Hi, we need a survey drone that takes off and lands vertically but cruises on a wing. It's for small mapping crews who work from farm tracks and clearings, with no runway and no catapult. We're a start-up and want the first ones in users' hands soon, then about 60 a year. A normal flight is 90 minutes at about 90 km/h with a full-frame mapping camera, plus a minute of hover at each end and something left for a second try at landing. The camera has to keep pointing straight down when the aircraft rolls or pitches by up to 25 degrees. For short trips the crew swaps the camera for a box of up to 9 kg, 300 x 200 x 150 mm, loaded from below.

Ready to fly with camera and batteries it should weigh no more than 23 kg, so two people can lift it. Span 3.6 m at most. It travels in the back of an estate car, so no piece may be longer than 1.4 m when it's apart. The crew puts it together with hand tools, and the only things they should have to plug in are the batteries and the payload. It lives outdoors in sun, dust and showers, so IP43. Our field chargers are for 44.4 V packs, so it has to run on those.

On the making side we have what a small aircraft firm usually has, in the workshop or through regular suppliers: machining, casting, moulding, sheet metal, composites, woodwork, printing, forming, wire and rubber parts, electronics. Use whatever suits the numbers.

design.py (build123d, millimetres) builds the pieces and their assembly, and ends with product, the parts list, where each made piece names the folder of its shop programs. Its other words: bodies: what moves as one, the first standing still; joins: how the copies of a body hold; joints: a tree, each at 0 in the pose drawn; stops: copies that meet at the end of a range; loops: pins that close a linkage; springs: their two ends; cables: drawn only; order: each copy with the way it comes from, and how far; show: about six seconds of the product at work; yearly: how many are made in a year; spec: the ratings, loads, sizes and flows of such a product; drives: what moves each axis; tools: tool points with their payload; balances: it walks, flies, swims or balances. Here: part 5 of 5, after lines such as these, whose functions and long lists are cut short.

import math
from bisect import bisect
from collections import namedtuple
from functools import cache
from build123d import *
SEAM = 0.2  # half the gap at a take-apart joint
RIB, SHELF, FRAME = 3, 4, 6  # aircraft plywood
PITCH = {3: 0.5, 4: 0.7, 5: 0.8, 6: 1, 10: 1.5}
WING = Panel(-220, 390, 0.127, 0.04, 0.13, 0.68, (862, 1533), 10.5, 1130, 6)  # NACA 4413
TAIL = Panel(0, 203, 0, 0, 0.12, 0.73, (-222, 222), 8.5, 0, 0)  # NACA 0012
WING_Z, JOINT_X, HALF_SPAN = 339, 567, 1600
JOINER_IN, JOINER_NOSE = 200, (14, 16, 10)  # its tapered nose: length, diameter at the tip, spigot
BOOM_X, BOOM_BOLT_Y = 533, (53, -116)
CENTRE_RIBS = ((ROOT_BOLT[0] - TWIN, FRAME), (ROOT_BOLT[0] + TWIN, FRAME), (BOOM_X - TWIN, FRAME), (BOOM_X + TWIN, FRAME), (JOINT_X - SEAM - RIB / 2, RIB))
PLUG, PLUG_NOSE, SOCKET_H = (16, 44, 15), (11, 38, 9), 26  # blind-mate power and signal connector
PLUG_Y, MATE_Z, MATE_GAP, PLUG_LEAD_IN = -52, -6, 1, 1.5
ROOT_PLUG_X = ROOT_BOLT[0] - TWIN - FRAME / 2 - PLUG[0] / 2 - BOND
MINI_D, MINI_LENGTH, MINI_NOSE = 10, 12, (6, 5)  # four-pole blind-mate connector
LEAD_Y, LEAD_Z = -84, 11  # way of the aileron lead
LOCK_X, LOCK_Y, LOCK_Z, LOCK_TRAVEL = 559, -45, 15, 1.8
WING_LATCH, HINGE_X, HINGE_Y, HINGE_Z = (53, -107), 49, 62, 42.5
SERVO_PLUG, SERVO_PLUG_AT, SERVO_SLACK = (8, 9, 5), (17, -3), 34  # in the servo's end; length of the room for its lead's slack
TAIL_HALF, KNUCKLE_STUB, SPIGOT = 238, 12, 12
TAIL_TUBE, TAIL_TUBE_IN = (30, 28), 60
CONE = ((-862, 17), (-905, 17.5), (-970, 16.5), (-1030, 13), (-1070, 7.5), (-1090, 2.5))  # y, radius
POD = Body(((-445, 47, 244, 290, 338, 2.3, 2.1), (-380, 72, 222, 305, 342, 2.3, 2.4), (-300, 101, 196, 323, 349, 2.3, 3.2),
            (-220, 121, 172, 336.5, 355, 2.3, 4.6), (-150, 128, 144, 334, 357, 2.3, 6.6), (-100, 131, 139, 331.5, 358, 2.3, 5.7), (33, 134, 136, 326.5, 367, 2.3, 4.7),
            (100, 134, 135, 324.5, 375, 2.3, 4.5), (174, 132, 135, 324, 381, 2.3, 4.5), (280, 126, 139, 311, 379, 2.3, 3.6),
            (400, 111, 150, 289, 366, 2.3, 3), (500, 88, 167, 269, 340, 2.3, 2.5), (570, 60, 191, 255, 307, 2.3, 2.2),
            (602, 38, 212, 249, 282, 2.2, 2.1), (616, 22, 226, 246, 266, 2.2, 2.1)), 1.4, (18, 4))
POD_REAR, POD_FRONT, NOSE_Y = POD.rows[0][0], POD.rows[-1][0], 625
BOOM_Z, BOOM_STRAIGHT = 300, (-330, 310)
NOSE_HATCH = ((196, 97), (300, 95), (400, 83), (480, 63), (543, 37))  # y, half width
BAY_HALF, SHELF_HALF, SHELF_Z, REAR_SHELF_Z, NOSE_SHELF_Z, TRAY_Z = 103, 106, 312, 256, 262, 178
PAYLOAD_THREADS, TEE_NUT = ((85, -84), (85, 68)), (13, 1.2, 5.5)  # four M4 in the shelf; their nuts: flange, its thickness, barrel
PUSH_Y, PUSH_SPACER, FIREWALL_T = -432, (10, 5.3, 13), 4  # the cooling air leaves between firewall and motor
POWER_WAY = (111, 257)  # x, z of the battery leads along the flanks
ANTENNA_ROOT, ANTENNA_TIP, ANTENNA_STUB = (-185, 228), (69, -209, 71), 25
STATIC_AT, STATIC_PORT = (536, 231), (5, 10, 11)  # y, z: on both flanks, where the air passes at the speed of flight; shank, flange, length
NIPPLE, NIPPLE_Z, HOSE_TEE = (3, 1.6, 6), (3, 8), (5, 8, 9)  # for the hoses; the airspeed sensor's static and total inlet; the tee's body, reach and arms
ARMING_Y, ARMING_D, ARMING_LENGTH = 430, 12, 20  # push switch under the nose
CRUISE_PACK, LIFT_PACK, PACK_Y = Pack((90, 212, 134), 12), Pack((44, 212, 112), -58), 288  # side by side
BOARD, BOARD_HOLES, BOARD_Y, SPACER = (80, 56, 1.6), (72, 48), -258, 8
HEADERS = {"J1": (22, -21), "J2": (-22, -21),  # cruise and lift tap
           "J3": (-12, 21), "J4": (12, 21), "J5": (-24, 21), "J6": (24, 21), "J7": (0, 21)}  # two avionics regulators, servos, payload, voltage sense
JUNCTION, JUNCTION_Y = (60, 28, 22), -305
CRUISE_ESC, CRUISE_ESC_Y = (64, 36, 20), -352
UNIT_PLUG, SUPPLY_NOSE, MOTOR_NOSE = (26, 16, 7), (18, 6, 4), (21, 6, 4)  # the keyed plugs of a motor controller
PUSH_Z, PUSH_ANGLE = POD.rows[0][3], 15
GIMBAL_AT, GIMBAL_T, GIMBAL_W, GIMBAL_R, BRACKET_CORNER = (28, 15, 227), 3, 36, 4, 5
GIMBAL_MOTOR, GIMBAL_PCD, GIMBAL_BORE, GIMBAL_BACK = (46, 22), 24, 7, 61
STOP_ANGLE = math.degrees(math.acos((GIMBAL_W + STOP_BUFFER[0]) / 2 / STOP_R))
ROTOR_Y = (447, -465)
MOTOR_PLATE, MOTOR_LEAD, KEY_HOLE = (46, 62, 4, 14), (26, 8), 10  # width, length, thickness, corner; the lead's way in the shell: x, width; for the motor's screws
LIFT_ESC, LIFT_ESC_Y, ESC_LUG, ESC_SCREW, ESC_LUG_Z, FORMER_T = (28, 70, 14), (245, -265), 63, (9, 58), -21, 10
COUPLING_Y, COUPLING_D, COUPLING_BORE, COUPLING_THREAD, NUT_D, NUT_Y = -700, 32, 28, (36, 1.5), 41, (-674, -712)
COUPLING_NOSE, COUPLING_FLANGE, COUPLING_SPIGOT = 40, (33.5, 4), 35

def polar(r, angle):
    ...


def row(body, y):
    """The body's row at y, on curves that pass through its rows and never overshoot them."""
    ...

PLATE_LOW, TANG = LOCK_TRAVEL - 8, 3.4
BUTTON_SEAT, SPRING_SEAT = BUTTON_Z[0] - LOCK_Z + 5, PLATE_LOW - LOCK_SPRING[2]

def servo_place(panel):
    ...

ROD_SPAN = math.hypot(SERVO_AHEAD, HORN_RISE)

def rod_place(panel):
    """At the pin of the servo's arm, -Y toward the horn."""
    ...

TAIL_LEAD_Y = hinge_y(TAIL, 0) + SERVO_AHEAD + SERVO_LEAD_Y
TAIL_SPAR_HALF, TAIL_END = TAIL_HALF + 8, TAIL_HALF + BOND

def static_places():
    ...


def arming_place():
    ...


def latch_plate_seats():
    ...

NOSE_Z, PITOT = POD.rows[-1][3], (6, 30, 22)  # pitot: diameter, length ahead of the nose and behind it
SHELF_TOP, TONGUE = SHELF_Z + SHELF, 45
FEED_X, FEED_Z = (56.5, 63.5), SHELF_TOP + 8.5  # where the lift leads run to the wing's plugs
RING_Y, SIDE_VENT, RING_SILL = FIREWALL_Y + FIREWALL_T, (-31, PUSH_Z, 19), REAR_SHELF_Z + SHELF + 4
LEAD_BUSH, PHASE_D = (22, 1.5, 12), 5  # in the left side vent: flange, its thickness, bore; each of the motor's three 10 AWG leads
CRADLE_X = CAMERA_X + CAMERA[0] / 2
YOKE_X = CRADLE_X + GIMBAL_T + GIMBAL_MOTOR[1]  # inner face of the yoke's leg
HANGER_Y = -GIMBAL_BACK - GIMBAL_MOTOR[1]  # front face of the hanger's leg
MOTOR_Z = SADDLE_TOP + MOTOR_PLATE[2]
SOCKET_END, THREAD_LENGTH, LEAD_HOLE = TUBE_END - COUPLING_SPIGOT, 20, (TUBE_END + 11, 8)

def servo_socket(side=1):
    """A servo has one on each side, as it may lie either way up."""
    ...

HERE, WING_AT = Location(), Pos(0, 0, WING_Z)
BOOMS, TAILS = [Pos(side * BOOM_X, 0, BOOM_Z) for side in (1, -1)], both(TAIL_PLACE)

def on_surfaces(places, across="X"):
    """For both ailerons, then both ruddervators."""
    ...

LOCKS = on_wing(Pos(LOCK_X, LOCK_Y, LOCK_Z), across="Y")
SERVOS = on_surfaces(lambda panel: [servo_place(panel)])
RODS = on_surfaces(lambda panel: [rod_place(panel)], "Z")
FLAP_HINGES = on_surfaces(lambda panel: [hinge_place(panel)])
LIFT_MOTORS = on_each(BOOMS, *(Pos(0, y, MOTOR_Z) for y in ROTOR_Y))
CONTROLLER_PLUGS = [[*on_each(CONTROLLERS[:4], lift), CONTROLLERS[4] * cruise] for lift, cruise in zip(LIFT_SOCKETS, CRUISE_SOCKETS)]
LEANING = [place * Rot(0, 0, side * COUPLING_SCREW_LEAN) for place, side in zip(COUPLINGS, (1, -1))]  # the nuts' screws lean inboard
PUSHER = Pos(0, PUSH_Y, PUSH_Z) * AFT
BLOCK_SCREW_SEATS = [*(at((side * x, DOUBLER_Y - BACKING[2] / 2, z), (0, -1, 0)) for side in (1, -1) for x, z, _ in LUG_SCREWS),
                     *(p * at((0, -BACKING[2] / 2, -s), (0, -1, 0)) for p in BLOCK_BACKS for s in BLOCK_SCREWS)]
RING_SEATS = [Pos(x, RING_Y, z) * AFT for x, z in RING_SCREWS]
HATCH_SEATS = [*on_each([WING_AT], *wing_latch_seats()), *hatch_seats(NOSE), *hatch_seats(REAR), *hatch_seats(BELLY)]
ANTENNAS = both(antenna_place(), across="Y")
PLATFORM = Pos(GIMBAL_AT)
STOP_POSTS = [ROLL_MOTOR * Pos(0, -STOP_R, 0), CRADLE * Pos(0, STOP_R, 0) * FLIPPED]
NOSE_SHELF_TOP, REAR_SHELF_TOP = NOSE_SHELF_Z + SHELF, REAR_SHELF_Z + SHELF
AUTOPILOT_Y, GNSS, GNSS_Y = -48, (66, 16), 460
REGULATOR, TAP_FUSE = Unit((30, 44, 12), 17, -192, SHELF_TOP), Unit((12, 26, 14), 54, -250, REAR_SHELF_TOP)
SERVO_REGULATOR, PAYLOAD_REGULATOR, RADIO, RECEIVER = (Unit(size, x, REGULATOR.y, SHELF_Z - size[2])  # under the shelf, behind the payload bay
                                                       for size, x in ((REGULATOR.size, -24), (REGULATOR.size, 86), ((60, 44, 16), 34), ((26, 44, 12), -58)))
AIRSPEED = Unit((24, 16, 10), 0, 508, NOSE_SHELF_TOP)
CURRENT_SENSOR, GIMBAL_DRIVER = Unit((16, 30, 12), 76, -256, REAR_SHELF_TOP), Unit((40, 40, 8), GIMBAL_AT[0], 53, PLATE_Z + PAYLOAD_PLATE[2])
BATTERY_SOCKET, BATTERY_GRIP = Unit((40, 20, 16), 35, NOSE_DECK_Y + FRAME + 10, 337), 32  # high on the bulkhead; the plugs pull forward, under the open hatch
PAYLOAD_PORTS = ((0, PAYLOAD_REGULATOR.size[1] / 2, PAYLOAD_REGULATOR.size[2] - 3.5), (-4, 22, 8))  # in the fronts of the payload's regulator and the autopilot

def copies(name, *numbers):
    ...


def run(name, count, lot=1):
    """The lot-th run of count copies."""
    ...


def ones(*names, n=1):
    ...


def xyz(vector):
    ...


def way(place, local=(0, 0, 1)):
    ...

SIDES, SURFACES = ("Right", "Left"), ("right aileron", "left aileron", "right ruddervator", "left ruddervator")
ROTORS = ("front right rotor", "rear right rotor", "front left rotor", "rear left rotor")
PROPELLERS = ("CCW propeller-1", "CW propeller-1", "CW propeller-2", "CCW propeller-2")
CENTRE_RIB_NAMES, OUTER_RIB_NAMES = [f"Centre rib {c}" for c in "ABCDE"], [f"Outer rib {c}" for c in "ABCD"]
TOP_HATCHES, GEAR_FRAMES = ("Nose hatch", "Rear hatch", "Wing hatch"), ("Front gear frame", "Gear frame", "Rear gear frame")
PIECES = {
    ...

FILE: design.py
    **{name: {"bought": size, "finish": "stainless steel"} for name, size in {
        "Antenna nut": "ISO4035 M6", "Belly screw": "ISO7380 M4x8", "Block screw": "ISO7380 M4x20", "Gear bolt": "ISO7380 M6x16", "Cruise motor screw": "ISO4762 M5x25",
        "Propeller washer": "ISO7089 M10", "Propeller nut": "ISO7040 M10", "Cruise controller screw": "ISO7380 M3x12", "Cruise controller nut": "ISO10511 M3",
        "Spacer screw": "ISO7380 M3x8", "Board screw": "ISO7380 M3x5", "Damper screw": "ISO7380 M4x8", "Hanger screw": "ISO7380 M3x6", "Platform screw": "ISO7380 M3x8",
        "Cradle screw": "ISO10642 M3x8", "Camera screw": "ISO7380 M3x8", "Long wing bolt": "ISO4762 M6x50", "Short wing bolt": "ISO4762 M6x45", "Lug bolt": "ISO4762 M6x30",
        "Hinge pin": "ISO2338 2x10", "Wing dowel": "ISO2338 8x50", "Servo screw": "TAPPING 2.2x9.5", "Motor plate screw": "ISO10642 M3x8", "Lift motor screw": "ISO7380 M4x8",
        "Propeller screw": "ISO7380 M3x16", "Lift controller screw": "TAPPING 2.9x9.5", "Tail pin": "ISO2338 4x30", "Tail screw": "ISO7380 M4x16",
        "Firewall screw": "ISO7380 M4x10", "Drive pin": "ISO2338 3x12", "Junction screw": "ISO7380 M3x12", "Junction nut": "ISO10511 M3", "Rail screw": "ISO7380 M4x35",
        "Stop screw": "ISO7380 M3x8", "Cross pin": "ISO2338 2x30", "Sleeve screw": "ISO7380 M3x12", "Nut screw": "ISO7380 M3x4",
        "Beam bolt": "ISO7380 M5x40", "Beam nut": "ISO7040 M5", "Plug screw": "TAPPING 2.9x6.5", "Latch plate screw": "TAPPING 2.2x6.5"}.items()},
}

# The copies of each control surface and of the panel that carries it.
Surface = namedtuple("Surface", "upper lower web strip frame cover flap_upper flap_lower flap_web flap_ribs horn core flap_core")
CONTROLS = [*(Surface(*ones(f"{side} outer upper skin", f"{side} outer lower skin"), *ones("Wing web", "Aileron hinge strip", n=n),
                      *ones(f"{side} servo frame", f"{side} servo cover", f"{side} aileron upper skin", f"{side} aileron lower skin"),
                      f"Aileron web-{n}", ones("Aileron root rib", "Aileron tip rib", n=n), f"Aileron horn-{n}", *ones(f"{side} outer core", f"{side} aileron core")) for n, side in enumerate(SIDES, 1)),
            *(Surface(*ones("Tail upper skin", "Tail lower skin", "Tail web", "Ruddervator hinge strip", "Tail servo frame", "Tail servo cover", "Ruddervator upper skin", "Ruddervator lower skin",
                            "Ruddervator web", n=n), run("Ruddervator rib", 2, n), *ones("Ruddervator horn", "Tail core", "Ruddervator core", n=n)) for n in (1, 2))]

BODIES = {
    "airframe": ["Hull-1"],
    **{name: [*ones("Lift rotor", "Propeller clamp", n=n), PROPELLERS[n - 1], *run("Propeller screw", 4, n)] for n, name in enumerate(ROTORS, 1)},
    "pusher": [*ones("Cruise rotor", "Pusher propeller", "Propeller washer", "Propeller nut"), *run("Drive pin", 2)],
    **{name: [s.flap_upper, s.flap_lower, s.flap_web, s.flap_core, *s.flap_ribs, s.horn] for name, s in zip(SURFACES, CONTROLS)},
    **{f"{name} servo": [f"Servo arm-{n}"] for n, name in enumerate(SURFACES, 1)},
    **{f"{name} rod": [f"Pushrod-{n}", *run("Pushrod keeper", 2, n)] for n, name in enumerate(SURFACES, 1)},
    "camera roll": ["Platform rotor-1", "Camera yoke-1", "Platform stator-2", *copies("Cable bush", 2, 3), *run("Platform screw", 4, 2), *run("Platform screw", 4, 3)],
    "camera pitch": ["Platform rotor-2", "Camera cradle-1", "Camera-1", *run("Cradle screw", 4), *run("Camera screw", 2), *ones("Stop post", "Stop buffer", "Stop screw", n=2)],
    "wing hatch": ["Wing hatch-1", *run("Screw retainer", 2)],
    **{f"{side.lower()} hatch screw": [f"Hatch screw-{n}"] for n, side in enumerate(SIDES, 1)},
    **{f"{side.lower()} wing lock": ones("Lock plate", "Lock button", n=n) for n, side in enumerate(SIDES, 1)},
}


# "glue" is structural adhesive, but the avionics sit on foam tape, and the window, the arming switch and the key holes' plugs in silicone
# Beads of sealant close the booms' slots round the motors' leads, the corners of the lift controllers' flanges, and the hull's openings round the gear beams' legs; they aren't drawn
# "press": the inserts are knurled and melted in, the tee nuts have prongs, and a lead's plug is pushed by hand into its socket's spring contacts
# "tie": the straps close by hook and loop
# Servo plugs, lock pins and the tail joiner are bonded with both halves of their joint put together, which sets them in line.
# The hardpoints' glue cures while they are bolted to one flat jig plate, with dowels at the pitches of pod and booms.
# A 30 mm glass tape lies in the glue round the nose of each bare core, and laps both skins; it isn't drawn
# Machine screws in metal take thread lock; those that come out in the field (wing, boom, tail, propellers) have a nylon patch.
def joined(firsts, seconds, how="glue"):
    listed = lambda names: [names] if isinstance(names, str) else names
    return [[a, b, how] for a in listed(firsts) for b in listed(seconds)]


CENTRE_SKINS, WING_FRAMES, BULKHEADS = ones("Centre upper skin", "Centre lower skin"), ones("Front wing frame", "Rear wing frame"), ones("Front bulkhead", "Rear bulkhead")
SHELF_UNITS, HUNG_UNITS = ["Autopilot-1", *run("Avionics regulator", 2)], ones("Servo regulator", "Payload regulator", "Telemetry radio", "Control receiver")
NOSE_UNITS = ones("Satellite receiver", "Airspeed sensor")
RIM_INSERTS = {"Wing hatch rim": range(1, 3), "Nose hatch rim": range(3, 5), "Rear hatch rim": range(5, 9), "Belly rim": range(9, 13), "Tail ring": range(13, 17)}
BLOCK_FRAMES = {"Front wing frame": (run("Lug block", 2), run("Frame doubler", 2)), "Rear wing frame": (run("Root block", 2), run("Backing plate", 2))}
BEAM_FRAMES = (ones(*GEAR_FRAMES[:2]), ones("Rear bulkhead", GEAR_FRAMES[2]))  # ahead of and behind each gear beam
LATCH_PLATES, BATTERY_SOCKETS, BATTERY_PLUGS = ones("Right latch plate", "Left latch plate"), *(ones(f"Cruise battery {half}", f"Lift battery {half}") for half in ("socket", "plug"))
LAPS = {end: [f"{side} {end.lower()} lap-1" for side in SIDES] for end in ("Nose", "Rear")}
SADDLE_RAILS, SADDLE_GASKETS = ([f"{side} saddle {part}-1" for side in SIDES] for part in ("rail", "gasket"))


def retainers(hatch_name):
    return copies("Screw retainer", *RIM_INSERTS[f"{hatch_name} rim"])


def pod_joins():
    return [*joined("Hull-1", [*ones("Nose deck", "Rear deck", "Belly rim", "Inlet screen", "Nose cap", "Arming switch", "Nose frame", "Battery frame", *GEAR_FRAMES, "Tail ring"), *WING_FRAMES, *BULKHEADS, *SADDLE_RAILS]),
            *joined("Hull-1", run("Static port", 2)), *joined("Airspeed sensor-1", "Hose tee-1", "press"), *(join for n, frames in enumerate(BEAM_FRAMES, 1) for join in joined(f"Gear beam-{n}", frames)),
            *joined("Nose deck-1", ones("Nose hatch rim", "Front bulkhead", "Nose cap")), *joined("Rear deck-1", ones("Rear hatch rim", "Rear bulkhead", "Tail ring")),
            *(join for end, laps in LAPS.items() for join in joined(["Hull-1", f"{end} deck-1"], laps)), *([rail, tape, "glue"] for rail, tape in zip(SADDLE_RAILS, SADDLE_GASKETS)),
            *joined("Nose hatch-1", ["Hatch tongue-1", *LATCH_PLATES]), *joined("Nose cap-1", "Pitot tube-1"), *([f"{name} rim-1", f"{name} gasket-1", "glue"] for name in TOP_HATCHES),
            *(join for name in TOP_HATCHES for join in joined(f"{name}-1", retainers(name))),
            *(join for rim, numbers in RIM_INSERTS.items() for join in joined(f"{rim}-1", copies("Insert", *numbers), "press")),
            *(join for name, (blocks, plates) in BLOCK_FRAMES.items() for join in joined(f"{name}-1", [*blocks, *plates])),
            *joined(["Avionics shelf-1", *run("Longeron", 2)], [*WING_FRAMES, *BULKHEADS]), *joined("Avionics shelf-1", run("Payload nut", 4), "press"), *joined("Belly rim-1", "Front bulkhead-1"),
            *joined("Battery tray-1", ones("Front bulkhead", *GEAR_FRAMES[:2], "Battery frame")), *joined("Nose shelf-1", [*ones("Battery frame", "Nose frame"), *NOSE_UNITS]),
            *joined("Rear shelf-1", [*BEAM_FRAMES[1], "Tail ring-1", *(name for kind in ("Current sensor", "Tap fuse", "Cruise controller nut", "Junction nut") for name in run(kind, 2))]),
            *joined("Firewall-1", ones("Outlet screen", "Lead bush")), *joined("Cruise rotor-1", run("Drive pin", 2), "press"), *joined("Front bulkhead-1", BATTERY_SOCKETS),
            *joined("Window bezel-1", ones("Belly cover", "Camera window")), *joined("Belly cover-1", "Drain screen-1"), *([socket, plug, "press"] for socket, plug in zip(BATTERY_SOCKETS, BATTERY_PLUGS)),
            *(join for n, unit in enumerate([*run("Lift controller", 4), "Cruise controller-1"], 1) for join in joined(unit, ones("Controller plug", "Motor plug", n=n), "press")),
            *joined("Avionics shelf-1", [*SHELF_UNITS, *HUNG_UNITS, *run("Plug stand", 2)]),
            *joined("Payload regulator-1", "Payload plug-1", "press"), *joined("Autopilot-1", "Payload plug-2", "press"),
            *joined("Payload plate-1", "Platform driver-1"), *joined("Camera hanger-1", "Cable bush-1"), *joined("Camera yoke-1", copies("Cable bush", 2, 3)),
            *joined(run("Battery strap", 2), ones("Cruise battery", "Lift battery", "Battery tray"), "tie"),
            *joined("Centre upper skin-1", [*ones("Centre lower skin", "Wing hatch rim", "Front fairing", "Rear fairing"), *run("Hinge fork", 2)]),
            *joined("Nose core-1", [*CENTRE_SKINS, *run("Centre rib A", 2)]), *(ones(f"{end} fairing", f"{end} fairing seal") + ["glue"] for end in ("Front", "Rear"))]

def side_joins(n):
    """Of the right (1) or left half."""
    side, one = SIDES[n - 1], lambda name: f"{name}-{n}"
    centre, outer, shells = ones(*CENTRE_RIB_NAMES, n=n), ones(*OUTER_RIB_NAMES, n=n), ones("Boom upper shell", "Boom lower shell", n=n)
    wing, tail, (root, boom) = CONTROLS[n - 1], CONTROLS[n + 1], run("Long hardpoint", 2, n)
    ends, collars = ones(f"{side} tail cone", f"{side} tail knuckle"), [*run("Motor saddle", 4, n), *run("Boom post", 2, n)]
    return [*joined(centre, [*CENTRE_SKINS, "Main spar-1"]), *joined(centre[:4], "Rear spar-1"), *joined(centre[:2], [root, one("Wing lug")]),
            *joined(f"{side} centre core-1", [*centre[1:3], *ones("Main spar", "Rear spar")]), *joined(f"{side} torsion wrap-1", [*CENTRE_SKINS, f"{side} centre core-1"]), *joined(centre[3:], one("Dowel socket")),
            *joined(centre[2:4], [boom, one("Short hardpoint"), f"Power socket-{n + 2}"]), *joined(centre[0], one("Power socket")), *joined(centre[4], ones("Lock housing", "Servo socket", n=n)),
            *([point, cup, "glue"] for point, cup in zip((root, boom, one("Short hardpoint")), copies("Bolt cup", 2 * n - 1, 2 * n, n + 4))),
            *([seat, pilot, "glue"] for seat, pilot in zip((one("Root block"), *collars[4:]), copies("Hollow dowel", n, 2 * n + 1, 2 * n + 2))),
            *joined(one("Hinge fork"), one("Hinge pin")), *joined(one("Lock housing"), one("Lock cap")), *joined(one("Lock plate"), one("Lock button")),
            *joined(outer, [wing.upper, wing.lower, one("Outer spar")]), *joined(outer[:3], ones("Wing joiner", "Rear stub spar", n=n)), *joined(outer[:2], one("Lock pin")),
            *joined(f"{side} root core-1", [wing.upper, wing.lower, *outer[1:3], *ones("Outer spar", "Wing joiner", "Rear stub spar", n=n)]), *joined(wing.core, [*outer[2:], one("Outer spar")]),
            *joined(f"{side} wing tip-1", [outer[3], one("Outer spar")]), *joined(outer[0], one("Servo plug")), *joined(one("Rear stub spar"), one("Wing dowel")), *joined(one("Wing joiner"), one("Joiner nose")),
            *joined(one("Boom tube"), [*collars, *run("Boom former", 4, n), *ones("Boom liner", "Coupling socket", "Pylon", n=n)]), *([collar, pin, "glue"] for collar, pin in zip(collars, run("Cross pin", 6, n))),
            *joined(shells, [*run("Boom former", 4, n), *run("Boom lap", 2, n)]), *joined(shells[1], [*run("Key hole plug", 8, n), *run("Controller rail", 4, n)]), *joined(*shells), *joined(one("Pylon"), collars[4:]),
            *joined(one("Coupling plug"), [f"Servo plug-{n + 2}", one("Tail tube")]), *joined(ends[0], one("Tail tube")),
            *joined(ends, [tail.upper, tail.lower, one("Tail spar")]), *joined(tail.core, one("Tail spar"))]


def surface_joins(s, n):
    return [*joined(s.upper, [s.lower, s.strip]), *joined([s.upper, s.lower], [s.core, s.web, s.frame]), *joined(s.web, [s.core, s.frame]), *joined(s.core, s.frame), *joined(s.flap_upper, [s.flap_lower, s.strip]),
            *joined([s.flap_upper, s.flap_lower], [s.flap_web, s.flap_core, *s.flap_ribs]), *joined(s.horn, [s.flap_upper, s.flap_lower, s.flap_web, s.flap_core]),
            *joined(f"Servo-{n}", f"Servo lead plug-{n}", "press"), *joined(f"Pushrod-{n}", run("Pushrod keeper", 2, n), "clamp")]


JOINS = [*pod_joins(), *side_joins(1), *side_joins(2), *(join for n, s in enumerate(CONTROLS, 1) for join in surface_joins(s, n)), *joined("Left tail knuckle-1", ones("Tail joiner", "Tail pin"))]


def hinge(name, place, axis=(0, 0, 1), on="airframe", **words):
    return {"name": name, "type": "hinge", "on": on, "moves": name, "at": xyz(place.position), "axis": way(place, axis), **words}


X_AXIS = (1, 0, 0)
SERVO_THROW, FLAP_THROW, CAMERA_THROW = 30, (20, 20, 25, 25), 30
SCREW_OUT, HATCH_OPEN = 360 * 15, 183.6
# The other hatches, the batteries, outer wings, booms and tail come off by hand or with one key, but count as part of the airframe
JOINTS = [
    *(hinge(name, place) for name, place in zip(ROTORS, LIFT_MOTORS)), hinge("pusher", PUSHER, (0, 0, -1)),
    *(hinge(f"{name} servo", place, X_AXIS, range=[-SERVO_THROW, SERVO_THROW]) for name, place in zip(SURFACES, SERVOS)),
    *(hinge(f"{name} rod", place, X_AXIS, f"{name} servo") for name, place in zip(SURFACES, RODS)),
    *(hinge(name, place, X_AXIS, range=[-throw, throw], flexes=s.strip) for name, place, throw, s in zip(SURFACES, FLAP_HINGES, FLAP_THROW, CONTROLS)),
    hinge("camera roll", PLATFORM, (0, 1, 0), range=[-CAMERA_THROW, CAMERA_THROW]), hinge("camera pitch", PLATFORM, X_AXIS, "camera roll", range=[-CAMERA_THROW, CAMERA_THROW]),
    *(hinge(f"{side.lower()} hatch screw", place, type="screw", pitch=PITCH[4], range=[0, SCREW_OUT], comes_out=True) for side, place in zip(SIDES, HATCH_SEATS)),
    hinge("wing hatch", WING_AT * Pos(0, HINGE_Y, HINGE_Z), (-1, 0, 0), range=[0, HATCH_OPEN], holds_by="hand", after={f"{side.lower()} hatch screw": SCREW_OUT for side in SIDES}),
    *(hinge(f"{side.lower()} wing lock", place, (0, 0, -1), type="slide", range=[0, LOCK_TRAVEL]) for side, place in zip(SIDES, LOCKS)),
]

DRIVES = [
    *({"joint": name, "by": ones("Lift stator", "Lift rotor", n=n), "rated": 1.9, "peak": 2.9, "speed": 7200 * 6} for n, name in enumerate(ROTORS, 1)),
    {"joint": "pusher", "by": ones("Cruise stator", "Cruise rotor"), "rated": 3, "peak": 4.7, "speed": 6500 * 6},
    *({"joint": f"{name} servo", "by": ones("Servo", "Servo arm", n=n), "rated": 0.8, "peak": 2.2, "speed": 400} for n, name in enumerate(SURFACES, 1)),
    *({"joint": name, "by": ones("Platform stator", "Platform rotor", n=n), "rated": 0.15, "peak": 0.25, "speed": 180} for n, name in enumerate(("camera roll", "camera pitch"), 1)),
]


# ---- Order of assembly

ABOVE, BELOW, AHEAD, BEHIND = (0, 0, 1), (0, 0, -1), (0, 1, 0), (0, -1, 0)


def put(names, source=None, travel=60, **words):
    return {"put": [names] if isinstance(names, str) else names, **({"from": list(source), "travel": travel} if source else {}), **words}


def group(name, source, travel, *steps, **words):
    """What is built aside, and how it then goes in."""
    return [{"group": name, "steps": list(steps)}, put(f"@{name}", source, travel, **words)]


def outboard(n, sense=1):
    return (sense if n == 1 else -sense, 0, 0)


def with_inserts(rim):
    return [put(f"{rim}-1"), *(put(f"Insert-{n}", way([*HATCH_SEATS, *RING_SEATS][n - 1]), 15) for n in RIM_INSERTS[rim])]


def with_retainers(name):
    return [put(f"{name}-1"), *(put(f"Screw retainer-{n}", way(HATCH_SEATS[n - 1], BELOW), 10) for n in RIM_INSERTS[f"{name} rim"])]


def plugged_in(n):
    return [put(f"{name}-{n}", way(places[n - 1], AHEAD), 12) for name, places in zip(("Controller plug", "Motor plug"), CONTROLLER_PLUGS)]


def with_blocks(name, source, travel):
    (blocks, plates), lot = BLOCK_FRAMES[name], list(BLOCK_FRAMES).index(name) + 1
    back = way(BLOCK_SCREW_SEATS[4 * lot - 1])
    return group(name.lower(), source, travel, put(f"{name}-1"), put(blocks, [-v for v in back]), put(plates, back), put(run("Block screw", 4, lot), back))


def with_beam(n, source):
    ahead, behind = BEAM_FRAMES[n - 1]
    return group(f"gear beam {n}", source, 60, put(f"Gear beam-{n}"), put(ahead, AHEAD), put(behind, BEHIND), put(run("Beam washer", 2, n), AHEAD), put(run("Beam bolt", 2, n), AHEAD),
                 put(run("Beam washer", 2, n + 2), BEHIND), put(run("Beam nut", 2, n), BEHIND))


def floating_plug(n):
    return [put(names, ABOVE) for names in (f"Power plug-{n}", *(run(name, 2, n) for name in ("Plug cushion", "Plug washer", "Plug screw")))]


def motor(kind, n):
    return [*ones(f"{kind} stator", f"{kind} winding", f"{kind} rotor", n=n), *run(f"{kind} motor bearing", 2, n)]


def pod_steps():
    skeleton = [
        put("Avionics shelf-1"), *with_blocks("Front wing frame", AHEAD, 180), *with_blocks("Rear wing frame", BEHIND, 160), put(run("Payload nut", 4), ABOVE),
        put("Front bulkhead-1", AHEAD), *with_beam(2, BEHIND),
        put(run("Longeron", 2), AHEAD, 430), put("Battery tray-1", AHEAD), put("Battery frame-1", AHEAD), *with_beam(1, BELOW),
        put("Nose shelf-1", ABOVE), put("Nose frame-1", BELOW),
        *group("rear shelf", None, 0, put("Rear shelf-1"), put(run("Board spacer", 4), ABOVE), put(run("Spacer screw", 4), BELOW), path=[[0, 0, 5], [0, -60, 0]]),
        *group("cruise motor", BEHIND, 60, *with_inserts("Tail ring"), put("Firewall-1", BEHIND), put(run("Firewall screw", 4), BEHIND), put("Outlet screen-1", AHEAD), put("Lead bush-1", AHEAD),
               put(run("Cruise motor spacer", 4), BEHIND), put(motor("Cruise", 1), BEHIND), put(run("Cruise motor screw", 4), AHEAD), put(run("Drive pin", 2), BEHIND)),
        put("Power board-1", ABOVE), put(run("Board screw", 4), ABOVE),
        put(["Lift junction-1", *run("Current sensor", 2), *run("Tap fuse", 2)], ABOVE), put("Cruise controller-1", ABOVE),
        put([*run("Cruise controller screw", 2), *run("Junction screw", 2)], ABOVE), put([*run("Cruise controller nut", 2), *run("Junction nut", 2)], BELOW), *plugged_in(5),
        put([*SHELF_UNITS, *NOSE_UNITS, *run("Plug stand", 2)], ABOVE, 100), put("Hose tee-1", AHEAD), put(HUNG_UNITS, BELOW), *floating_plug(1), *floating_plug(2), put(BATTERY_SOCKETS, AHEAD)]
    return [put("Hull-1"), put("Inlet screen-1", ABOVE, 250), *group("belly rim", ABOVE, 250, *with_inserts("Belly rim")),
            *(step for n, place in enumerate(ANTENNAS, 1) for step in (put(f"Antenna-{n}", way(place), 20), put(f"Antenna nut-{n}", way(place, BELOW), 20))), *group("pod frame", ABOVE, 260, *skeleton),
            *(put(f"Static port-{n}", way(place, BELOW), 10) for n, place in enumerate(static_places(), 1)), put([*LAPS["Nose"], *LAPS["Rear"], *SADDLE_RAILS], ABOVE), put([*SADDLE_GASKETS, *run("Hollow dowel", 2)], ABOVE),
            *(step for end in ("Nose", "Rear") for step in group(f"{end.lower()} deck", ABOVE, 150, *with_inserts(f"{end} hatch rim"), put(f"{end} deck-1", ABOVE, 100))),
            *group("nose", AHEAD, 60, put("Nose cap-1"), put("Pitot tube-1", BEHIND)), put("Arming switch-1", way(arming_place()), 30),
            put("Front gear bow-1", BELOW, 200), put("Rear gear bow-1", path=[[0, 0, -20], [0, -60, 0], [0, 0, -160]]), put(run("Gear bolt", 4), BELOW)]


def centre_wing_steps():
    """Ribs and cores are threaded on both spars, which clock them, and each stops on the one before."""
    rib = lambda n, k: put(f"{CENTRE_RIB_NAMES[k]}-{n}", outboard(n), JOINT_X - CENTRE_RIBS[k][0] + 20)

    def half(n):
        lock = group(f"lock {n}", BELOW, 60, put(f"Lock housing-{n}"), *(put(name, BELOW, 40) for name in ones("Lock plate", "Lock spring", "Lock cap", n=n)))
        tenoned = lambda names, sense=1: put(names, path=[[8 * v for v in outboard(n, sense)], [0, 0, -60]])
        core = group(f"centre core {n}", outboard(n), JOINT_X, put(f"{SIDES[n - 1]} centre core-1"), put(f"{SIDES[n - 1]} torsion wrap-1", in_place="wound"))
        return [tenoned(f"Power socket-{n}", -1), tenoned(f"Long hardpoint-{2 * n - 1}"), rib(n, 1), put(f"Wing lug-{n}", outboard(n), 80), *core, rib(n, 2),
                tenoned([f"Long hardpoint-{2 * n}", f"Short hardpoint-{n}", f"Power socket-{n + 2}"]), rib(n, 3), put(f"Dowel socket-{n}", outboard(n)), rib(n, 4), put(f"Servo socket-{n}", outboard(n), 20), *lock]
    return [put("Centre upper skin-1"), *group("wing hatch rim", BELOW, 60, *with_inserts("Wing hatch rim")),
            *group("centre spars", BELOW, 60, put("Main spar-1"), rib(1, 0), put("Nose core-1", outboard(2)), rib(2, 0), put("Rear spar-1", X_AXIS, 700), *half(1), *half(2)), put("Centre lower skin-1", BELOW),
            put([*run("Bolt cup", 6), *run("Lock button", 2), *run("Hinge fork", 2), "Rear fairing-1"], ABOVE), put("Front fairing-1", AHEAD, 120),
            put("Front fairing seal-1", AHEAD, 20), put("Rear fairing seal-1", BEHIND, 20)]


def panel_steps(n, frame_name, *frame_steps):
    """A wing or tail panel is built into its upper skin."""
    s, down, along = CONTROLS[n - 1], way((WING_AT, WING_AT, *TAILS)[n - 1], BELOW), way(on_surfaces(lambda panel: [rod_place(panel)], "Z")[n - 1], X_AXIS)
    under = way(SERVOS[n - 1], BELOW)
    return [put(s.upper), put(s.strip, down), put(s.flap_upper, [-v for v in down]), *group(frame_name, down, 60, *frame_steps), put([s.web, s.flap_web], down), put(s.frame, under), put(s.lower, down),
            put(s.flap_core, down), put([*s.flap_ribs, s.horn], down), put(s.flap_lower, path=[[0, -25, 0], [40 * v for v in down]]),
            *group(f"servo {n}", under, 60, put(ones("Servo", "Servo arm", n=n)), put(f"Servo lead plug-{n}", [-v for v in along], 10)),
            put(f"Pushrod-{n}", along, 15), put(run("Pushrod keeper", 2, n), [-v for v in along], 15), put(s.cover, under), put(run("Servo screw", 2, n), under)]


def outer_wing_steps(n):
    side, one, inward, ribs = SIDES[n - 1], lambda name: f"{name}-{n}", outboard(n, -1), ones(*OUTER_RIB_NAMES, n=n)
    threaded = [one("Lock pin"), ribs[1], f"{side} root core-1", ribs[2], f"{side} outer core-1", ribs[3]]
    return [*panel_steps(n, f"outer spars {n}", put(one("Outer spar")), put(ribs[0], inward), put(ones("Wing joiner", "Rear stub spar", "Servo plug", n=n), inward, 320),
                         *(put(name, outboard(n), HALF_SPAN - JOINT_X) for name in threaded), put(ones("Wing dowel", "Joiner nose", n=n), inward)), put(f"{side} wing tip-1", outboard(n))]


def boom_steps(n):
    """The leads are laid before the shells close, and their plugs hang out of the controllers' openings."""
    (front_a, front_b, rear_a, rear_b), formers, posts = run("Motor saddle", 4, n), run("Boom former", 4, n), run("Boom post", 2, n)
    two, lots = lambda name, count: run(name, 2 * count, n), (2 * n - 1, 2 * n)
    return [put(f"Boom tube-{n}"), put(f"Boom liner-{n}", BEHIND, 700), put([posts[0], *formers[:2], front_a, front_b], AHEAD, 450), put([posts[1], *formers[2:], rear_a, rear_b], BEHIND, 520), put(run("Cross pin", 6, n), X_AXIS, 40),
            *group(f"coupling {n}", BEHIND, 60, put(f"Coupling socket-{n}"), put(f"Servo socket-{n + 2}", BEHIND), put(f"Sleeve screw-{n}", ABOVE, 20)),
            put(two("Motor plate", 1), ABOVE), put(two("Motor plate screw", 4), ABOVE), put(f"Boom upper shell-{n}", ABOVE), put(f"Pylon-{n}", ABOVE),
            put(run("Hollow dowel", 2, n + 1), ABOVE), *floating_plug(n + 2), *(put(motor("Lift", k), ABOVE) for k in lots), put(two("Lift motor screw", 4), BELOW),
            *group(f"boom shell {n}", BELOW, 60, put(f"Boom lower shell-{n}"), put(run("Boom lap", 2, n), ABOVE), put(run("Controller rail", 4, n), BELOW)), put(run("Key hole plug", 8, n), BELOW, 20),
            *(step for k in lots for step in group(f"controller {k}", BELOW, 60, put(f"Lift controller-{k}"), *plugged_in(k))), put(two("Lift controller screw", 4), BELOW)]


def tail_half_steps(n):
    side, one, lower_end = SIDES[n - 1], lambda name: f"{name}-{n}", way(TAILS[n - 1], outboard(n))
    return [*panel_steps(n + 2, f"tail spar {n}", put(one("Tail spar")), put(one("Tail core"), lower_end, 2 * TAIL_SPAR_HALF)),
            put(f"{side} tail cone-1", lower_end, 40), put(f"{side} tail knuckle-1", [-v for v in lower_end], 40), put(one("Tail tube"), AHEAD, 80),
            *group(f"coupling nut {n}", AHEAD, 60, put(one("Coupling nut")), put(one("Nut ring"), BEHIND, 15)),
            put(one("Coupling plug"), AHEAD), put(f"Servo plug-{n + 2}", AHEAD)]


def platform_steps():
    stop = lambda n: [put(f"Stop post-{n}", way(STOP_POSTS[n - 1]), 30), put(f"Stop screw-{n}", way(STOP_POSTS[n - 1], BELOW), 15), put(f"Stop buffer-{n}", way(STOP_POSTS[n - 1]), 15)]
    pitch = group("camera", (-1, 0, 0), 60, put(ones("Platform stator", "Platform rotor", n=2)), put("Camera cradle-1", (-1, 0, 0)), put(run("Cradle screw", 4), (-1, 0, 0)), *stop(2),
                  put("Camera-1", (-1, 0, 0)), put(run("Camera screw", 2), X_AXIS))
    return [put("Payload plate-1"), put("Camera hanger-1", BELOW), put("Platform driver-1", ABOVE), put(run("Hanger screw", 4), BELOW), put(ones("Platform stator", "Platform rotor"), AHEAD),
            put(run("Platform screw", 4, 1), BEHIND), *stop(1), put("Camera yoke-1", AHEAD), put(run("Platform screw", 4, 3), AHEAD), *pitch, put(run("Platform screw", 4, 2), X_AXIS),
            put("Cable bush-1", BEHIND, 10), put("Cable bush-2", AHEAD, 10), put("Cable bush-3", X_AXIS, 10),
            put(run("Damper", 4), BELOW), put(run("Damper screw", 4), ABOVE), put(run("Damper rail", 2), BELOW, 100), put(run("Damper screw", 4, 2), BELOW), put(run("Rail spacer", 4), ABOVE)]


def screwed_in(name, numbers, first=0):
    return [put(f"{name}-{n}", way(HATCH_SEATS[first + n - 1]), 20) for n in numbers]


def field_steps():
    return [*group("centre wing", ABOVE, 100, *centre_wing_steps()), put([*copies("Long wing bolt", 1, 3), *run("Lug bolt", 2)], ABOVE, 70),
            *(step for n in (1, 2) for step in group(f"{SIDES[n - 1].lower()} boom", BELOW, 60, *boom_steps(n))), put([*copies("Long wing bolt", 2, 4), *run("Short wing bolt", 2)], ABOVE, 70),
            *group("tail", BEHIND, 80, *tail_half_steps(2), put(ones("Tail joiner", "Tail pin"), X_AXIS, 80), *group("right tail half", X_AXIS, 80, *tail_half_steps(1)), put("Tail washer-1", ABOVE), put("Tail screw-1", ABOVE)),
            *(put(f"Nut screw-{n}", way(place, AHEAD), 15) for n, place in enumerate(LEANING, 1)),
            *(step for n in (1, 2) for step in group(f"{SIDES[n - 1].lower()} outer wing", outboard(n), JOINER_IN + 30, *outer_wing_steps(n),
                                                     aside={name: [0, 0, -LOCK_TRAVEL] for name in ones("Lock plate", "Lock button", n=n)})),
            *group("camera platform", BELOW, 200, *platform_steps()), put(run("Rail screw", 4), BELOW), put("Payload plug-1", path=[[0, 30, 0], [0, 0, -220]]), put("Payload plug-2", path=[[0, 35, 0], [0, 0, 100]]),
            *group("belly cover", BELOW, 60, put("Belly cover-1"), put(ones("Window bezel", "Drain screen"), ABOVE), put("Camera window-1", BELOW)), *screwed_in("Belly washer", range(1, 5), 8), *screwed_in("Belly screw", range(1, 5), 8),
            put(list(PROPELLERS), ABOVE), put(run("Propeller clamp", 4), ABOVE), put(run("Propeller screw", 16), ABOVE), *(put(name, BEHIND) for name in ones("Pusher propeller", "Propeller washer", "Propeller nut")),
            *(put(f"{name} battery-1", path=[[-pack.x, 0, 0]] * (pack == LIFT_PACK) + [[0, 0, 16], [0, 24, 0], [0, 0, 220]]) for name, pack in (("Lift", LIFT_PACK), ("Cruise", CRUISE_PACK))),
            put(run("Battery strap", 2), in_place="threaded"), put(BATTERY_PLUGS, path=[[0, 14, 0], [0, 0, 100]]),
            put([f"{name} gasket-1" for name in TOP_HATCHES], ABOVE), *group("wing hatch", ABOVE, 60, *with_retainers("Wing hatch")), *(put(f"Hinge pin-{n}", outboard(n), 15) for n in (1, 2)),
            *group("rear hatch", ABOVE, 60, *with_retainers("Rear hatch")),
            *group("nose hatch", None, 0, *with_retainers("Nose hatch"), put(["Hatch tongue-1", *LATCH_PLATES], BELOW),
                   *(put(f"Latch plate screw-{n}", way(place), 15) for n, place in enumerate(latch_plate_seats(), 1)),
                   turn={"at": [0, NOSE_HATCH[-1][0], round(row(POD, NOSE_HATCH[-1][0])[4])], "axis": [-1, 0, 0], "angle": 1.2}, path=[[0, -6, 5.7], [0, 0, 100]]), *screwed_in("Hatch screw", range(1, 9))]


def throws(aileron, elevator):
    return {f"{name} servo": angle for name, angle in zip(SURFACES, (aileron, -aileron, elevator, elevator))}


def spinning(lift, cruise):
    return {**{name: sense * lift for name, sense in zip(ROTORS, (1, -1, -1, 1))}, "pusher": cruise}


SHOW = [{"move": spinning(1440, 0), "seconds": 1.5, "steady": True},  # lift-off
        {"move": spinning(2160, 720), "seconds": 1, "steady": True},  # transition
        {"move": {"pusher": 1800, **throws(25, 25), "camera roll": 25, "camera pitch": -15}, "seconds": 1.2, "steady": True},  # turns onto the survey lines
        {"move": {"pusher": 2880, **throws(-25, -25), "camera roll": -25, "camera pitch": 15}, "seconds": 1.2, "steady": True},
        {"move": {**spinning(3240, 3240), **throws(0, 0), "camera roll": 0, "camera pitch": 0}, "seconds": 1.2, "steady": True}]  # landing


# ---- Harness, all

RED, BLUE, GREY, DARK = "red rubber", "blue rubber", "grey rubber", "black rubber"


def lead(d, finish, *corners, on=HERE, bodies=("airframe",)):
    """Straight from corner to corner, in bends of 3.4 diameters. bodies: what carries each corner; the last one named carries the rest."""
    spots = [(on * Pos(c)).position for c in corners]
    ways = [(b - a).normalized() for a, b in zip(spots, spots[1:])]
    through = [(0, spots[0], ways[0])]
    for k, (before, after) in enumerate(zip(ways, ways[1:]), 1):
        reach = 3.4 * d * math.tan(math.radians(before.get_angle(after)) / 2)
        through += [(k, spots[k] - before * reach, before), (k, spots[k] + after * reach, after)] if reach > 1 else [(k, spots[k], (before + after).normalized())]
    through.append((len(ways), spots[-1], ways[-1]))
    return {"d": d, "finish": finish, "through": [[bodies[min(k, len(bodies) - 1)], xyz(spot), xyz(heading)] for k, spot, heading in through]}


def flank(side, *corners):
    return [(side * x, y, z) for x, y, z in corners]


def riser(ref, z):
    """From a header of the power board, straight up to z."""
    x, y = HEADERS[ref]
    return (x, BOARD_Y + y, REAR_SHELF_TOP + SPACER + BOARD[2] + 9), (x, BOARD_Y + y, z)


def end_y(unit, side):
    return unit.y + side * unit.size[1] / 2


SIGNAL_Z = SHELF_TOP + 8


def to_autopilot(x):
    """Through the rear wing frame, into the autopilot's back."""
    return (x, -112, SIGNAL_Z), (x, AUTOPILOT_Y - 22, SIGNAL_Z)


def up_from(unit, x, end):
    """From the front of a unit under the shelf, up through the shelf's window to the autopilot."""
    return (x, end_y(unit, 1), SHELF_Z - 5), (x, end_y(unit, 1) + 8, SHELF_Z - 5), (x, end_y(unit, 1) + 26, SIGNAL_Z), *to_autopilot(end)


def supply_leads():
    (way_x, way_z), socket = POWER_WAY, BATTERY_SOCKET
    plug_z, grip_y, sensor_z, junction_top = socket.z + socket.size[2] / 2, end_y(socket, 1) + BATTERY_GRIP, REAR_SHELF_TOP + 6, REAR_SHELF_TOP + JUNCTION[2]
    for k, finish in enumerate((RED, DARK)):
        sensor_x, plug_x, feed_x = CURRENT_SENSOR.x - 4 + 8 * k, socket.x - 4 + 8 * k, FEED_X[k]
        for side, d, pack, tap_x in ((1, 5, CRUISE_PACK, plug_x), (-1, 6.3, LIFT_PACK, plug_x + 20)):
            tap_y = PACK_Y + 85
            yield lead(d, finish, *flank(side, (tap_x, tap_y, TRAY_Z + SHELF + pack.size[2]), (tap_x, tap_y, plug_z), (plug_x, grip_y + 30, plug_z), (plug_x, grip_y, plug_z)))
            drop_y, z, out_z = socket.y + 14 + 9 * k, way_z + 7 - 7 * k, plug_z - 4 + 8 * k
            yield lead(d, finish, *flank(side, (socket.x + socket.size[0] / 2, socket.y, out_z), (82 + 6 * k, socket.y, out_z), (way_x, drop_y, 302 + 6 * k), (way_x, drop_y, z),
                                         (way_x, -148 - 10 * k, z), (sensor_x, -205 - 6 * k, sensor_z), (sensor_x, end_y(CURRENT_SENSOR, 1), sensor_z)))
            stud_x, feed_y = 8 + 9 * k, PLUG_Y + 2 - 9 * k
            yield lead(6.3, finish, *flank(side, (stud_x, JUNCTION_Y, junction_top), (stud_x, JUNCTION_Y, FEED_Z), (feed_x, -232 - 2 * k, FEED_Z), (feed_x, feed_y, FEED_Z), (ROOT_PLUG_X - PLUG[0] / 2, feed_y, FEED_Z)))
        rear, inlet_x, inlet_z = end_y(CURRENT_SENSOR, -1), CRUISE_ESC[0] / 2 + 6 + 6 * k, REAR_SHELF_TOP + 10
        yield lead(5, finish, (sensor_x, rear, sensor_z), (sensor_x, rear - 10 - 3 * k, sensor_z), (inlet_x, -326 - 2 * k, inlet_z), (inlet_x, CRUISE_ESC_Y + UNIT_PLUG[0] / 2, inlet_z))
        yield lead(6.3, finish, (-sensor_x, rear, sensor_z), (-sensor_x, JUNCTION_Y + 4 - 8 * k, sensor_z + 3), (-JUNCTION[0] / 2, JUNCTION_Y + 4 - 8 * k, sensor_z + 3))
    x, y, z = (CONTROLLER_PLUGS[1][4] * Pos(-UNIT_PLUG[0] / 2, UNIT_PLUG[1] / 2, 0)).position
    for across, angle, late in ((1, 0, 0), (0, 120, 0), (-1, 240, 3.5)):
        start, (u, v) = x + across * (PHASE_D + 0.4), polar(LEAD_BUSH[2] / 2 - PHASE_D / 2 - 0.2, angle)
        yield lead(PHASE_D, DARK, (start, y, z), (start, y - 7 - late, z), *((SIDE_VENT[0] + u, along, PUSH_Z + v) for along in (RING_Y + 12 - late, PUSH_Y)))
    for side, ref in ((1, "J1"), (-1, "J2")):
        x, y, top = side * TAP_FUSE.x, TAP_FUSE.y, TAP_FUSE.z + TAP_FUSE.size[2]
        yield lead(3.5, RED, *flank(side, (CURRENT_SENSOR.x - CURRENT_SENSOR.size[0] / 2, y, sensor_z), (TAP_FUSE.x + TAP_FUSE.size[0] / 2, y, sensor_z)))
        yield lead(3.5, RED, (x, y, top), (x, y, top + 20), *riser(ref, top + 20)[::-1])
    for side, ref in ((-1, "J3"), (1, "J4")):
        x = side * REGULATOR.x
        yield lead(3, RED, *riser(ref, SIGNAL_Z), (x, end_y(REGULATOR, -1), SIGNAL_Z))
        yield lead(4, RED, (x, end_y(REGULATOR, 1), SIGNAL_Z), to_autopilot(x)[1])
    yield lead(3, RED, *riser("J5", SHELF_Z - 9), (SERVO_REGULATOR.x, end_y(SERVO_REGULATOR, -1), SHELF_Z - 9))
    yield lead(3, RED, *riser("J6", SHELF_Z - 10), (PAYLOAD_REGULATOR.x, -234, SHELF_Z - 10), (PAYLOAD_REGULATOR.x, end_y(PAYLOAD_REGULATOR, -1), SHELF_Z - 10))
    yield lead(4, RED, *up_from(SERVO_REGULATOR, SERVO_REGULATOR.x - 2, SERVO_REGULATOR.x - 2))


def signal_leads():
    front, over, nose_z = AUTOPILOT_Y + 22, SHELF_TOP + 15.5, NOSE_SHELF_TOP + 5
    yield lead(2.5, GREY, *riser("J7", over), (-3, -165, over), *to_autopilot(-5))
    x, y, z = (CONTROLLER_PLUGS[0][4] * Pos(0, UNIT_PLUG[1] / 2, UNIT_PLUG[2] / 2)).position
    yield lead(2.5, GREY, (x, y, z), (x, y, z + 16), (0, -322, over), (0, -262, over + 4), (5, -230, over), (5, -165, over), *to_autopilot(5))
    for side, antenna in zip((1, -1), ANTENNAS):
        x, y = CURRENT_SENSOR.x, CURRENT_SENSOR.y
        yield lead(2.5, GREY, *flank(side, (x, y, REAR_SHELF_TOP + CURRENT_SENSOR.size[2]), (x, y, over), (44, -222, over), (38, -165, over), *to_autopilot(34)))
        yield lead(4, GREY, *flank(side, (47, PLUG_Y + 14, SIGNAL_Z), (ROOT_PLUG_X - PLUG[0] / 2, PLUG_Y + 14, SIGNAL_Z)))
        x, y = RADIO.x + 20 * side, ANTENNA_ROOT[0]
        yield lead(3, DARK, (x, y, RADIO.z), (x, y, ANTENNA_ROOT[1] + 10), *((antenna * Pos(0, 0, depth)).position for depth in (-26, -8)))
    yield lead(3, GREY, *up_from(RADIO, 26, 26))
    yield lead(2.5, GREY, *up_from(RECEIVER, -47, -41))
    z = SHELF_TOP + 5.5
    yield lead(4, GREY, (-20, front, z), (-20, 110, z), (72, 158, z), (72, 396, z), (60, 438, nose_z + 2), (31, GNSS_Y - 11, nose_z + 1))
    yield lead(2.5, GREY, (0, GNSS_Y + GNSS[0] / 2, nose_z), (0, end_y(AIRSPEED, -1), nose_z))
    yield lead(2.5, GREY, (0, GNSS_Y - 8, NOSE_SHELF_TOP), (0, GNSS_Y - 8, NOSE_SHELF_Z - 25), *((arming_place() * Pos(0, 0, -ARMING_LENGTH - rise)).position for rise in (25, 0)))
    static_z, total_z = (AIRSPEED.z + z for z in NIPPLE_Z)
    yield lead(4, "clear", (0, end_y(AIRSPEED, 1) + NIPPLE[2], total_z), (0, 540, total_z), (0, 580, NOSE_Z), (0, NOSE_Y - PITOT[2], NOSE_Z))  # pitot hose
    for side, port in zip((1, -1), static_places()):
        y, nipple = end_y(AIRSPEED, 1) + HOSE_TEE[1], ((port * Pos(0, 0, -STATIC_PORT[2] - more)).position for more in (10, 0))
        yield lead(4, "clear", *flank(side, (HOSE_TEE[2], y, static_z), (22, y, static_z)), *nipple)  # static hose


def platform_leads():
    """About the platform's middle. They run between plate and shelf, and come down behind the rear rail."""
    back, over, half = end_y(GIMBAL_DRIVER, -1) - GIMBAL_AT[1], GIMBAL_DRIVER.z + 3.5 - GIMBAL_AT[2], GIMBAL_DRIVER.size[0] / 2
    behind, local = PAYLOAD_THREADS[0][1] - GIMBAL_AT[1] - 18, lambda *point: tuple(Vector(point) - Vector(GIMBAL_AT))
    x, y, z = local(PAYLOAD_REGULATOR.x, end_y(PAYLOAD_REGULATOR, 1) + SERVO_PLUG[1], SHELF_Z - 3.5)
    yield lead(3, RED, (x, y, z), (x, y + 10, z), (half + 11, behind, over), (half + 11, back + 20, over), (half, back + 20, over), on=PLATFORM)
    x, y, z = local(PAYLOAD_PORTS[1][0], AUTOPILOT_Y + 22 + SERVO_PLUG[1], SIGNAL_Z)
    yield lead(2.5, GREY, (x, y, z), (x, y + 5, z), (x, y + 21, over), (x, back + 20, over), (-half, back + 20, over), on=PLATFORM)
    stator_y = HANGER_Y + 3.5
    yield lead(2.5, BLUE, (-14, back, over), (-14, behind, over), (-28, behind, 44), (-28, stator_y, 30), (-16, stator_y, 16), on=PLATFORM)
    for side, tail in ((1, [(YOKE_X - 3.5, -51, -1.5), (YOKE_X - 3.5, -GIMBAL_MOTOR[0] / 2, -1.5)]),
                       (-1, [(CRADLE_X - 2, -51, 1.5), (CRADLE_X + 12, -42, 23), (YOKE_X + 13, -22, 23), (YOKE_X + 13, 0, 0), (CRADLE_X, 0, 0)])):
        x, y, level = 3 * side, behind - 2 * side, -1.5 * side
        yield lead(2.5, BLUE, (x, back, over), (x, y, over), (0, y, 35), (0, y, level), (0, -51, level), *tail, on=PLATFORM, bodies=["airframe"] * 4 + ["camera roll"] * 5 + ["camera pitch"])

def wing_leads(n):
    side, into = 3 - 2 * n, lambda panel, *reaches: [(servo_place(panel) * servo_socket() * Pos(0, SERVO_PLUG[1] + reach, 0)).position for reach in reaches]
    for d, finish, y in ((6.3, RED, PLUG_Y - 9), (6.3, DARK, PLUG_Y - 1), (4, GREY, PLUG_Y + 7)):
        yield lead(d, finish, *flank(side, (ROOT_PLUG_X + PLUG[0] / 2, y, LEAD_Z), (BOOM_X - PLUG[0] / 2, y, LEAD_Z)), on=WING_AT)
    x, y = JOINT_X - MINI_LENGTH + 3, PLUG_Y - 14
    yield lead(2.5, GREY, *flank(side, (BOOM_X + PLUG[0] / 2, y, LEAD_Z), (x, y, LEAD_Z), (x, LEAD_Y + MINI_D / 2, LEAD_Z)), on=WING_AT)
    yield lead(3, GREY, *flank(side, (JOINT_X + MINI_LENGTH, LEAD_Y, LEAD_Z), (WING.servo_x - 78, LEAD_Y, LEAD_Z), *into(WING, 12, 0)), on=WING_AT)
    plug = into(TAIL, 28 if side > 0 else 12, 0)
    mouth, x = [(TAILS[n - 1] * Pos(c)).position for c in ((side * (TAIL_HALF + 23), TAIL_LEAD_Y, 0), (plug[0].X - 20 * (side < 0), TAIL_LEAD_Y, 0), *plug)], side * BOOM_X
    yield lead(2.5, GREY, (x, COUPLING_Y + COUPLING_NOSE + SEAM - MINI_LENGTH, BOOM_Z), (x, CONE[0][0] - TAIL_TUBE_IN, BOOM_Z), *mouth)


def boom_leads(boom):
    """Each lead runs past its controller to the plug on the far end, which leaves the slack to draw the controller out."""
    lane, top, z = (10.2, 16.6), ESC_LUG_Z + 7.5, 19.5
    for s, esc, rotor in zip((1, -1), LIFT_ESC_Y, ROTOR_Y):
        start, past = PLUG_Y + s * PLUG[1] / 2, lambda *corners: [(x, esc + s * y, level) for x, y, level in corners]
        supply = [(5.5, start, z), (5.5, start + 5 * s, z), (12.2, start + 17 * s, 13.8), (16.2, start + 30 * s, 7.6), *past((16.2, -48, 7.6))]
        yield lead(4, RED, *flank(-1, *supply), *past((-16.3, -15, 0), (-15.5, 27, -6), (-11.5, 39, top)), on=boom)
        yield lead(4, DARK, *supply, *past((9.5, -35, 12.3), (0, -22, 15.5), (-9.5, -9, 12.3), (-16, 10, 4), (-16, 31, -1), (-11.5, 44.5, top)), on=boom)
        yield lead(2.5, GREY, (-1.5, start, z), (-1.5, start + 8 * s, z), (-lane[0], start + 30 * s, lane[1]), *past((-lane[0], 15, lane[1]), (-16, 36, 5), (-15, 45, -5), (-11.5, 49.5, top)), on=boom)
        x = MOTOR_LEAD[0]
        yield lead(5.5, DARK, *past((11.5, -43, top), (16, -29, -2), (15.3, 20, 8.9), (15.3, 68, 8.9)), (17, rotor - 75 * s, 4), (x, rotor - 34 * s, 1), (x, rotor, 1), (x, rotor, MOTOR_Z), on=boom)
    start, hole = PLUG_Y - PLUG[1] / 2, COUPLING_Y - LEAD_HOLE[0]
    yield lead(2.5, GREY, (1.5, start, z), (1.5, start - 8, z), (lane[0], start - 30, lane[1]), (lane[0], -335, lane[1]), (13, -385, 13.5), (21, -422, 10), (32.5, -456, 5), (32, -472, 4), (21, -499, 4), (15.5, -535, 2),
               (14.3, hole + 3, 0), (0, hole - 11.3, 0), (0, COUPLING_Y + COUPLING_NOSE + SEAM + MINI_LENGTH, 0), on=boom)


CABLES = [*supply_leads(), *signal_leads(), *platform_leads(), *wing_leads(1), *wing_leads(2), *boom_leads(BOOMS[0]), *boom_leads(BOOMS[1])]

product = {
    "name": "VTOL fixed-wing survey drone",
    "yearly": 60,
    "pieces": PIECES,
    "bodies": BODIES,
    "joins": JOINS,
    "joints": JOINTS,
    "stops": [{"joint": name, "at": round(side * STOP_ANGLE, 1), "between": ["Camera yoke-1", f"Stop buffer-{n}"]} for n, name in enumerate(("camera roll", "camera pitch"), 1) for side in (1, -1)],
    "loops": [{"between": [f"{name} rod", name], "at": xyz((place * Pos(0, -ROD_SPAN, 0)).position), "axis": way(place, X_AXIS)} for name, place in zip(SURFACES, RODS)],
    "springs": [{"copy": f"Lock spring-{n}", "from": ["airframe", xyz((place * Pos(0, 0, SPRING_SEAT)).position)], "to": [f"{side.lower()} wing lock", xyz((place * Pos(0, 0, PLATE_LOW)).position)]}
                for n, (side, place) in enumerate(zip(SIDES, LOCKS), 1)],
    "drives": DRIVES,
    "tools": [{"on": "Avionics shelf-1", "at": [0, 0, SHELF_Z - 75], "payload_kg": 9}],  # a payload bolts to the shelf's four M4 nuts, in place of the camera's rails
    "balances": True,  # it flies
    # Lift rail: lift battery, 44.4 V, 110 A in hover and 260 A for seconds; 8 AWG by the battery plug and the current sensor to the 300 A junction,
    #   then an 8 AWG pair (130 A peak) through each 150 A root and boom plug, and 12 AWG pairs along the booms to four 80 A controllers.
    #   Each feeds its motor (65 A peak) by three sleeved 14 AWG leads, and brakes it. As on all such aircraft the drive rails have no fuse, which could stop the rotors; the packs' own protection guards them.
    # Cruise rail: cruise battery, 44.4 V, 15 A in cruise and 80 A peak; battery plug, current sensor, 10 AWG to the 80 A controller, three 10 AWG leads through the firewall's bush to the pusher.
    #   The two battery plugs have unlike keys, so that neither pack can feed the other rail.
    # Service rail: a 10 A fuse at each current sensor, 18 AWG to the power board. The cruise battery feeds it; the board switches the lift battery on only when that falls under 37 V.
    #   Each regulator has a fuse of its own on the board:
    #   5 V 5 A, twice (1.5 A fuses): the autopilot's two inputs, and from it telemetry radio, control receiver, satellite receiver, airspeed sensor, arming switch and both current sensors;
    #   7.4 V 10 A (4 A fuse): the autopilot's servo header, and from it the four servos (2 A each), through root, boom, wing and tail plugs;
    #   12 V 5 A (3 A fuse, from the cruise battery alone): platform driver, and from it both platform motors with their encoders (1.5 A each) and the camera, through the hollow shafts.
    # Only the 8, 10 and 12 AWG leads are single cores; every other lead has its return inside one sheath (servos: plus, minus and signal)
    # Each controller and servo has its own signal lead from the autopilot. The arming switch and the receiver's kill channel stop all five motors; the battery plugs isolate.
    "cables": CABLES,
    "order": [*pod_steps(), *field_steps()],
    "show": SHOW,
    # The mass is 17 kg empty and about 0.9 kg of camera and platform.
    # IP43: the top hatches, the wing's saddle and both fairing seams have gaskets, air inlets, outlets and the belly cover's drain have mesh, and plugs close the key holes under the lift motors. All plywood is varnished.
    "spec": {"size": [2 * HALF_SPAN, None, None], "grams": 17900, "volts": 44.4, "ip": 43},
}
